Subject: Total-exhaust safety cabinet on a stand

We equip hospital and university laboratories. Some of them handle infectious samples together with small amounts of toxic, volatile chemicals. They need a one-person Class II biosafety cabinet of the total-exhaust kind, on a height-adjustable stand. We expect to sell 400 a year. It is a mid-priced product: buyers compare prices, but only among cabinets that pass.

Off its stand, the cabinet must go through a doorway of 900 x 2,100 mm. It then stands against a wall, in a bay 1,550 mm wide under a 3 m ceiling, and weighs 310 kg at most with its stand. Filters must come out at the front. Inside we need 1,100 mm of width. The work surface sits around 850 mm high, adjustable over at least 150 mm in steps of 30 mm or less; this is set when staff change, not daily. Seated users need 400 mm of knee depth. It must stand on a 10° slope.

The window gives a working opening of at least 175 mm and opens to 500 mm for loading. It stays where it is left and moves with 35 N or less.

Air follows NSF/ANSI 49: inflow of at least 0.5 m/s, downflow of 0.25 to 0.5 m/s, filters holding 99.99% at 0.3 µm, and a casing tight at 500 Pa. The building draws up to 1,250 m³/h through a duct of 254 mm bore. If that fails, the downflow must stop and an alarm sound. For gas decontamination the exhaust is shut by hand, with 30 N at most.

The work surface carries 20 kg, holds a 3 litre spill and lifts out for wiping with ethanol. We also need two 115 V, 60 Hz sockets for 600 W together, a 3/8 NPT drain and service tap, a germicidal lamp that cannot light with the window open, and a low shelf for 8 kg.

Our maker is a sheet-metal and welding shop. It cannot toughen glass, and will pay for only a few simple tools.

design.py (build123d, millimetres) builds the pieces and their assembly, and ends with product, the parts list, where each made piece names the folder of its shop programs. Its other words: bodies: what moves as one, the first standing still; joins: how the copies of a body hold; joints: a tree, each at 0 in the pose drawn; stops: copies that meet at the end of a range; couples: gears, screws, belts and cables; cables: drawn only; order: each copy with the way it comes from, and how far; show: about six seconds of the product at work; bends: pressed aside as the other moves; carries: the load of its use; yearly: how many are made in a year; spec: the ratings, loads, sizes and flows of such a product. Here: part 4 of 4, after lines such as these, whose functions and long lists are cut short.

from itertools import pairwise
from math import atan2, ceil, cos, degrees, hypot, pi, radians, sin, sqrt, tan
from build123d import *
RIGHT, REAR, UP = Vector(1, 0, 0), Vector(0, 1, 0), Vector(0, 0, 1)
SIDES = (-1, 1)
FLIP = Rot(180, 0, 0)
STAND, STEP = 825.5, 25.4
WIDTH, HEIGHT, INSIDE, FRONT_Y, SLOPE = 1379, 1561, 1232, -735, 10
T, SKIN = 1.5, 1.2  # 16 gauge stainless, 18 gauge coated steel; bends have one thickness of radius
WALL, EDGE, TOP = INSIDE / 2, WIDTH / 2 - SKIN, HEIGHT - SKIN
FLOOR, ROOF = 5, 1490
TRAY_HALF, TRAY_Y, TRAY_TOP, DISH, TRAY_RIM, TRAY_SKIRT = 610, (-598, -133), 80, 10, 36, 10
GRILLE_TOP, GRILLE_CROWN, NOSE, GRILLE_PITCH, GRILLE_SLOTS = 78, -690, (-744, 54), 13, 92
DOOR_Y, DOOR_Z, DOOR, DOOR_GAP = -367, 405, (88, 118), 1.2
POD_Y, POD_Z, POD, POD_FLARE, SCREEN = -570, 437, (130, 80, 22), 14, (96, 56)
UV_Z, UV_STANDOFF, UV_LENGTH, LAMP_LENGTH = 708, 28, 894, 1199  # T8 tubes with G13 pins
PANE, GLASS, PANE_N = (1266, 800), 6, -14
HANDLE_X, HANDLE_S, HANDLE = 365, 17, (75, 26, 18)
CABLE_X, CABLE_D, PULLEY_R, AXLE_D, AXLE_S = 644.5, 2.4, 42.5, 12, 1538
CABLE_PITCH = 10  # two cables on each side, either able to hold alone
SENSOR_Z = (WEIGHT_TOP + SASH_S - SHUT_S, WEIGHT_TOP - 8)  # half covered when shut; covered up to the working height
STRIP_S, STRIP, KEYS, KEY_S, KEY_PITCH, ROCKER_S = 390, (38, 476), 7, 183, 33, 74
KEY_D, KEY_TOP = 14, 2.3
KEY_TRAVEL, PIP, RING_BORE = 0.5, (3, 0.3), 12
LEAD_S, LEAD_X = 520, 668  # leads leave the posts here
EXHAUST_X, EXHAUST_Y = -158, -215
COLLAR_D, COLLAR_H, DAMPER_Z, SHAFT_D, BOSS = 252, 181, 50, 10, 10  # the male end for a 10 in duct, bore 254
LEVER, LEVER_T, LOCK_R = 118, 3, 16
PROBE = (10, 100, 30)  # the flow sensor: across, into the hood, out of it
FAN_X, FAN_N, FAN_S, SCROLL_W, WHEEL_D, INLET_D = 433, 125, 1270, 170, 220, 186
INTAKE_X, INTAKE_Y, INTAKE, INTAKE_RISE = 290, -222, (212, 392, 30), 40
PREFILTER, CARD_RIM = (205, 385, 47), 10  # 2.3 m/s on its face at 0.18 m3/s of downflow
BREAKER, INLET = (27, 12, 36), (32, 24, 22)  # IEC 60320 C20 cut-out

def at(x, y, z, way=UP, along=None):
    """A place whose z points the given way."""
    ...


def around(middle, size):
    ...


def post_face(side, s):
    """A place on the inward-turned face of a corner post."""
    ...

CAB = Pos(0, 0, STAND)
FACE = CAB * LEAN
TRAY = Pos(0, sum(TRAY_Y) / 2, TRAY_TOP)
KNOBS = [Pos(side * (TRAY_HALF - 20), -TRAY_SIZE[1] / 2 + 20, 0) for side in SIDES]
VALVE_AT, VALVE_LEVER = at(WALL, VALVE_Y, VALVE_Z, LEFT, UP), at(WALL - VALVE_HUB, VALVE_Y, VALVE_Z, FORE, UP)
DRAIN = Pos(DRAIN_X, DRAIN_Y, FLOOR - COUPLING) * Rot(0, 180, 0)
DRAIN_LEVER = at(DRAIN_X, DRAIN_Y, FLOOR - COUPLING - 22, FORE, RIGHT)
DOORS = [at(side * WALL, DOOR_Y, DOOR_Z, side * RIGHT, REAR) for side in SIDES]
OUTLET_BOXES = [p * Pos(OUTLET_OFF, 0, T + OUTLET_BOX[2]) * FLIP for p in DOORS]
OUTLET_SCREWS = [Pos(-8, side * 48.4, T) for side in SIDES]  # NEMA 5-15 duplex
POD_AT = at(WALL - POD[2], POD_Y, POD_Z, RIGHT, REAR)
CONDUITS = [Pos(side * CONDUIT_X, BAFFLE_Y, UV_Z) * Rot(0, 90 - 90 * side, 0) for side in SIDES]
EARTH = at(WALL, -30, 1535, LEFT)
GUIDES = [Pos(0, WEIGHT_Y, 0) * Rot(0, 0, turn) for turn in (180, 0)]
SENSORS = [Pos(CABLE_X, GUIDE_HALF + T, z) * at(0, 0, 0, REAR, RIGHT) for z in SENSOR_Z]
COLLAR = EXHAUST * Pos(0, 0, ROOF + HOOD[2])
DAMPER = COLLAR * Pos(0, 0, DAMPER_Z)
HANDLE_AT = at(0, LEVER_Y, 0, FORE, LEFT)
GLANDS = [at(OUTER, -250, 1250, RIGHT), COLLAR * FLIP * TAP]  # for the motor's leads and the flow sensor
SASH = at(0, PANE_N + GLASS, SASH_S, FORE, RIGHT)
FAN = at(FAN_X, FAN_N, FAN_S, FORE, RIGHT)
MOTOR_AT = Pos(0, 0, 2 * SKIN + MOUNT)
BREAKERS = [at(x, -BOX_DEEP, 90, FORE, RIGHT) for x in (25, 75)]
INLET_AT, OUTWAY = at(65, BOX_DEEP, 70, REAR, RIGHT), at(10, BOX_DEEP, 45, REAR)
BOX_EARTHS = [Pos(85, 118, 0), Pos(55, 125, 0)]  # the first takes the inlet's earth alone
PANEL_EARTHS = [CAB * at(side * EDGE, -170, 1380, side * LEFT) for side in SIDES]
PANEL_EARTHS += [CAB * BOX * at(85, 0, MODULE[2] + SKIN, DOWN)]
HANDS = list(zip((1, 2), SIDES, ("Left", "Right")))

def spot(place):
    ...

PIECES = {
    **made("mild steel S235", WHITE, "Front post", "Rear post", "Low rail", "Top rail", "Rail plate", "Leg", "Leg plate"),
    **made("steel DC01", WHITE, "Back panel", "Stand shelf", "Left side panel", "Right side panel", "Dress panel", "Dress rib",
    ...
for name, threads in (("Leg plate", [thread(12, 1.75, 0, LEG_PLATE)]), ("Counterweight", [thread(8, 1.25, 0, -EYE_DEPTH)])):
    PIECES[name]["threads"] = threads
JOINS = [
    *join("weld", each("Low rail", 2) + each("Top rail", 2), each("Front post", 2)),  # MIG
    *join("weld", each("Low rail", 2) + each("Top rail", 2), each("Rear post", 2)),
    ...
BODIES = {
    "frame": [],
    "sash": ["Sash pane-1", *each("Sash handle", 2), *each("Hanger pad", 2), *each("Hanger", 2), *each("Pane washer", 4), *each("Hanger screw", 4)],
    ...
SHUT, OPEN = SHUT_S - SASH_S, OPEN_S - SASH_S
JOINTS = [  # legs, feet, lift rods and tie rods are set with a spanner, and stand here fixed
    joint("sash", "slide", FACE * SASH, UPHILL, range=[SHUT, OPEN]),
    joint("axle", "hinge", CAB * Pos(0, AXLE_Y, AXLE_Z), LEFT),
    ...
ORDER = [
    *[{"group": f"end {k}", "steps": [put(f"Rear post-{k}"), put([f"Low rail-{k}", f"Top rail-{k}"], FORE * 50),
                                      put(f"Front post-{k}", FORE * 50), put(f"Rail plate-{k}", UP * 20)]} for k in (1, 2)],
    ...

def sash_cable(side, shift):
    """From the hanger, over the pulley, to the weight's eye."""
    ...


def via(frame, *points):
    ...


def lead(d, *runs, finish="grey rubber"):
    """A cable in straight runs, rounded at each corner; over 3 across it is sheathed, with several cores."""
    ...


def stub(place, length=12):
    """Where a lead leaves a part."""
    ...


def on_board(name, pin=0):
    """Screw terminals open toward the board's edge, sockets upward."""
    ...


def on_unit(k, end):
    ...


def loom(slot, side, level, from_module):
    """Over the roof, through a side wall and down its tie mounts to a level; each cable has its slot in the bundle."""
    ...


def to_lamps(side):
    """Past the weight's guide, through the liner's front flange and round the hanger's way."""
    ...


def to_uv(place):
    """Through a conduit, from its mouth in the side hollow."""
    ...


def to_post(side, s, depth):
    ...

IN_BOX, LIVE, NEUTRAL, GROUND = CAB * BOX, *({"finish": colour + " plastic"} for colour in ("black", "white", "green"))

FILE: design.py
INLET_TABS = [stub(IN_BOX * INLET_AT * Pos(x, y, -INLET[2]) * FLIP) for x, y in ((-6.5, -4), (6.5, -4), (0, 4))]
BREAKER_TABS = [[stub(IN_BOX * p * Pos(x, 0, -BREAKER[2]) * FLIP) for x in (-7, 7)] for p in BREAKERS]
INLET_STUD, BOX_STUD = (stub(IN_BOX * p * Pos(0, 0, 12)) for p in BOX_EARTHS)
LINER_STUD, PANEL_STUDS = stub(CAB * EARTH * Pos(0, 0, 16)), [stub(p * Pos(0, 0, 10))[::-1] for p in PANEL_EARTHS]
MOTOR_WAY = via(CAB * GLANDS[0], (0, 0, 42), (0, 0, -22))
TO_MOTOR = MOTOR_WAY + via(FACE, (WALL - 21, 65, FAN_S + 45)) + stub(FACE * FAN * MOTOR_AT, 28)[::-1]
TO_OUTLETS = [stub(CAB * p * at(OUTLET_SCREWS[0].position.X + 16.6, 0, -14, RIGHT), 60)[::-1] for p in OUTLET_BOXES]
RUNS = [  # diameter, start, side, level, end
    *[(d, start, 1, MOTOR_WAY[0].Z - STAND, TO_MOTOR) for d, start in ((5, on_board("blower")), (4, on_board("speed")), (2.5, BOX_STUD))],
    *[(4, on_board(name), 1, z, stub(CAB * GUIDES[1] * p * Pos(0, 0, 5), 25)[::-1]) for name, z, p in zip(("shut", "high"), SENSOR_Z, SENSORS)],
    (4, on_board("display"), 1, 270, via(CAB, (660, POD_Y, 270)) + stub(CAB * POD_AT * Pos(0, 0, T + 12), 50)[::-1]),
    (4, on_board("reset"), -1, 490, to_post(-1, ROCKER_S, 14)), (4, on_board("keypad"), 1, 490, to_post(1, LEAD_S, 0)),
    *[run for k, side, _ in HANDS for run in (
        (5, on_board("outlets"), side, DOOR_Z, TO_OUTLETS[k - 1]), (2.5, LINER_STUD, side, DOOR_Z, TO_OUTLETS[k - 1]),
        (2.5, LINER_STUD, side, 1380, PANEL_STUDS[k - 1]),
        (4, on_unit(0, 1), side, UV_Z + 40, to_uv(CONDUITS[k - 1])), (4, on_unit(1, 1), side, 890, to_lamps(side)))],
]
WIRING = [
    *[lead(2.5, INLET_TABS[0], tabs[0][::-1], **LIVE) for tabs in BREAKER_TABS],
    *[lead(2.5, tabs[1], on_board("mains", pin)[::-1], **LIVE) for tabs, pin in zip(BREAKER_TABS, (0, 2))],
    lead(2.5, INLET_TABS[1], on_board("mains", 1)[::-1], **NEUTRAL),
    lead(2.5, INLET_TABS[2], INLET_STUD[::-1], **GROUND), lead(2.5, INLET_STUD, BOX_STUD[::-1], **GROUND),
    lead(2.5, BOX_STUD, via(IN_BOX, (55, 125, 70)), PANEL_STUDS[2], **GROUND),
    lead(2.5, BOX_STUD, loom(len(RUNS), 1, 0, True)[:2], LINER_STUD[::-1], **GROUND),
    lead(5, on_board("mains"), on_unit(2, -1)[::-1]), lead(4, on_unit(2, 1), on_board("12 V")[::-1]),
    lead(5, on_board("UV"), on_unit(0, -1)[::-1]), lead(5, on_board("lamps"), on_unit(1, -1)[::-1]),
    *[lead(d, start, loom(slot, side, level, start is not LINER_STUD), end, **(GROUND if d < 3 else {}))
      for slot, (d, start, side, level, end) in enumerate(RUNS)],
    lead(4, on_board("flow"), loom(len(RUNS) + 1, -1, 0, True)[:3], via(CAB, (-440, -14, ROOF + 45), (-440, EXHAUST_Y, ROOF + 45)),
         stub(CAB * GLANDS[1] * Pos(0, 0, PROBE[2]))[::-1]),
]


def slide_sash(to, seconds):
    return {"move": {"sash": to, "axle": degrees(to / PULLEY_R)}, "seconds": seconds}


def act(name, joint, grip, place, by, *curve):
    return {"act": name, "joint": joint, "from": curve[0][0], "to": curve[-1][0], "grip": grip, "at": spot(place), "hold": "Liner shell-1",
            "by": by, "curve": curve, "source": "worked"}


def flow(of, bar, bore, start, end, **states):
    return {"of": of, "bar": bar, "bore": bore, "in": spot(start), "out": spot(end), **states}


LEVER_TIP, DUCT_MOUTH = Pos(55, 0, 40), CAB * COLLAR * Pos(60, 0, COLLAR_H - 2)

SPEC = {
    "size": [WIDTH, 794, None], "grams": 280e3, "volts": 115, "watts": 550, "range_c": [5, 40],
    "mates": [["Drain valve-1", "NPT 3/8"], ["Service valve-1", "NPT 3/8"]],
    "wetted": ["Work tray-1", "Grille-1", "Liner shell-1", "Drain valve-1"], "meets": ["water", "ethanol"],
    "flows": [
        flow("air", 0.005, 8, CAB * Pos(0, -715, 180), DUCT_MOUTH, open={"damper": 0}),
        flow("air", 0.005, 4, CAB * Pos(INTAKE_X, INTAKE_Y, ROOF + INTAKE_RISE + T + PREFILTER[2]), CAB * Pos(0, -350, 600)),
        flow("air", 2.8, 4, CAB * VALVE_AT * Pos(0, 0, -24), CAB * VALVE_AT * Pos(0, 0, 115), open={"valve": 90}, shut={"valve": 0}),
        flow("water", 0, 4, CAB * DRAIN * Pos(0, 0, -9), CAB * DRAIN * Pos(0, 0, 43), open={"drain": 90}, shut={"drain": 0}),
    ],
    "acts": [
        act("sash", "sash", "Sash handle-2", FACE * SASH * Pos(HANDLE_X, HANDLE_S + HANDLE[2], GLASS + HANDLE[1] - 6),
            [["Sash pane-1", "Sash track-1"], ["Sash pane-1", "Sash track-2"], ["Axle-1", "Axle bush-1"], "counterweights on their cables"],
            (SHUT, 0), (SHUT + 2, 18), (SHUT + 10, 14), (OPEN - 2, 14), (OPEN, 30)),
        act("key press", "key", "Blower key-1", FACE * post_face(1, KEY_S) * Pos(0, 0, KEY_TOP),
            ["Key dome-1"], (0, 0), (0.12, 3.3), (0.3, 2.9), (0.46, 1.9), (KEY_TRAVEL, 3.3)),
        act("open an outlet cover", "cover 2", "Outlet cover-2", CAB * DOORS[1] * Pos(9 - DOOR[0] / 2, 0, T),
            ["spring and grease of the bought hinge"], (0, 0), (2, 2), (90, 3)),
        act("open the service valve", "valve", "Valve lever-1", CAB * VALVE_LEVER * LEVER_TIP,
            ["ball seats of the bought valve"], (0, 0), (2, 10), (10, 7), (90, 7)),
        act("lift the tray", "tray", "Tray knob-2", CAB * TRAY * KNOBS[1] * Pos(0, 0, 14), [],
            (0, 0), (1, 70), (100, 70)),  # two hands share its weight
        act("lift the grille", "grille", "Grille-1", CAB * Pos(0, TRAY_Y[0] - 3 - T / 2, GRILLE_TOP - 12), [], (0, 0), (1, 20), (60, 20)),
        act("open the drain", "drain", "Drain lever-1", CAB * DRAIN_LEVER * LEVER_TIP,
            ["ball seats of the bought valve"], (0, 0), (2, 18), (10, 13), (90, 13)),
        act("shut the damper", "damper", "Damper lever-1", CAB * DAMPER * HANDLE_AT * Pos(LEVER - 14, 0, LEVER_T),
            [["Damper seal-1", "Collar-1"]], (0, 0), (2, 0.5), (75, 2), (88, 16), (90, 16)),
    ],
}

product = {
    "name": "Class II biosafety cabinet, 4 ft, on a stand",
    "yearly": 400,
    "pieces": PIECES,
    "bodies": BODIES,
    "joins": JOINS,
    "joints": JOINTS,
    "stops": [{"joint": "sash", "at": SHUT, "between": ["Sash pane-1", "Bumper-1"]},
              {"joint": "sash", "at": OPEN, "between": ["Sash pane-1", "Bumper-3"]},
              *[{"joint": "damper", "at": end, "between": ["Damper lever-1", "Quadrant bolt-1"]} for end in (0, 90)]],
    "couples": [{"follows": f"weight {k}", "drive": "sash", "ratio": 1, "cable": True} for k in (1, 2)],
    "bends": [["Damper seal-1", "Collar-1"]],
    "cables": [sash_cable(side, shift) for side in SIDES for shift in around(0, CABLE_PITCH)] + WIRING,
    "order": ORDER,
    "carries": [{"on": ["Work tray-1"], "newtons": 225}, {"on": ["Stand shelf-1"], "newtons": 100}],
    "spec": SPEC,
    "show": [slide_sash(OPEN, 1.5), {"move": {"cover 2": 90, "valve": 90}, "seconds": 0.8}, {"move": {"cover 2": 0, "valve": 0}, "seconds": 0.7},
             slide_sash(0, 1), {"light": True, "seconds": 0.5}, {"move": {"blower": 1440}, "seconds": 1, "steady": True}, slide_sash(SHUT, 1)],
}
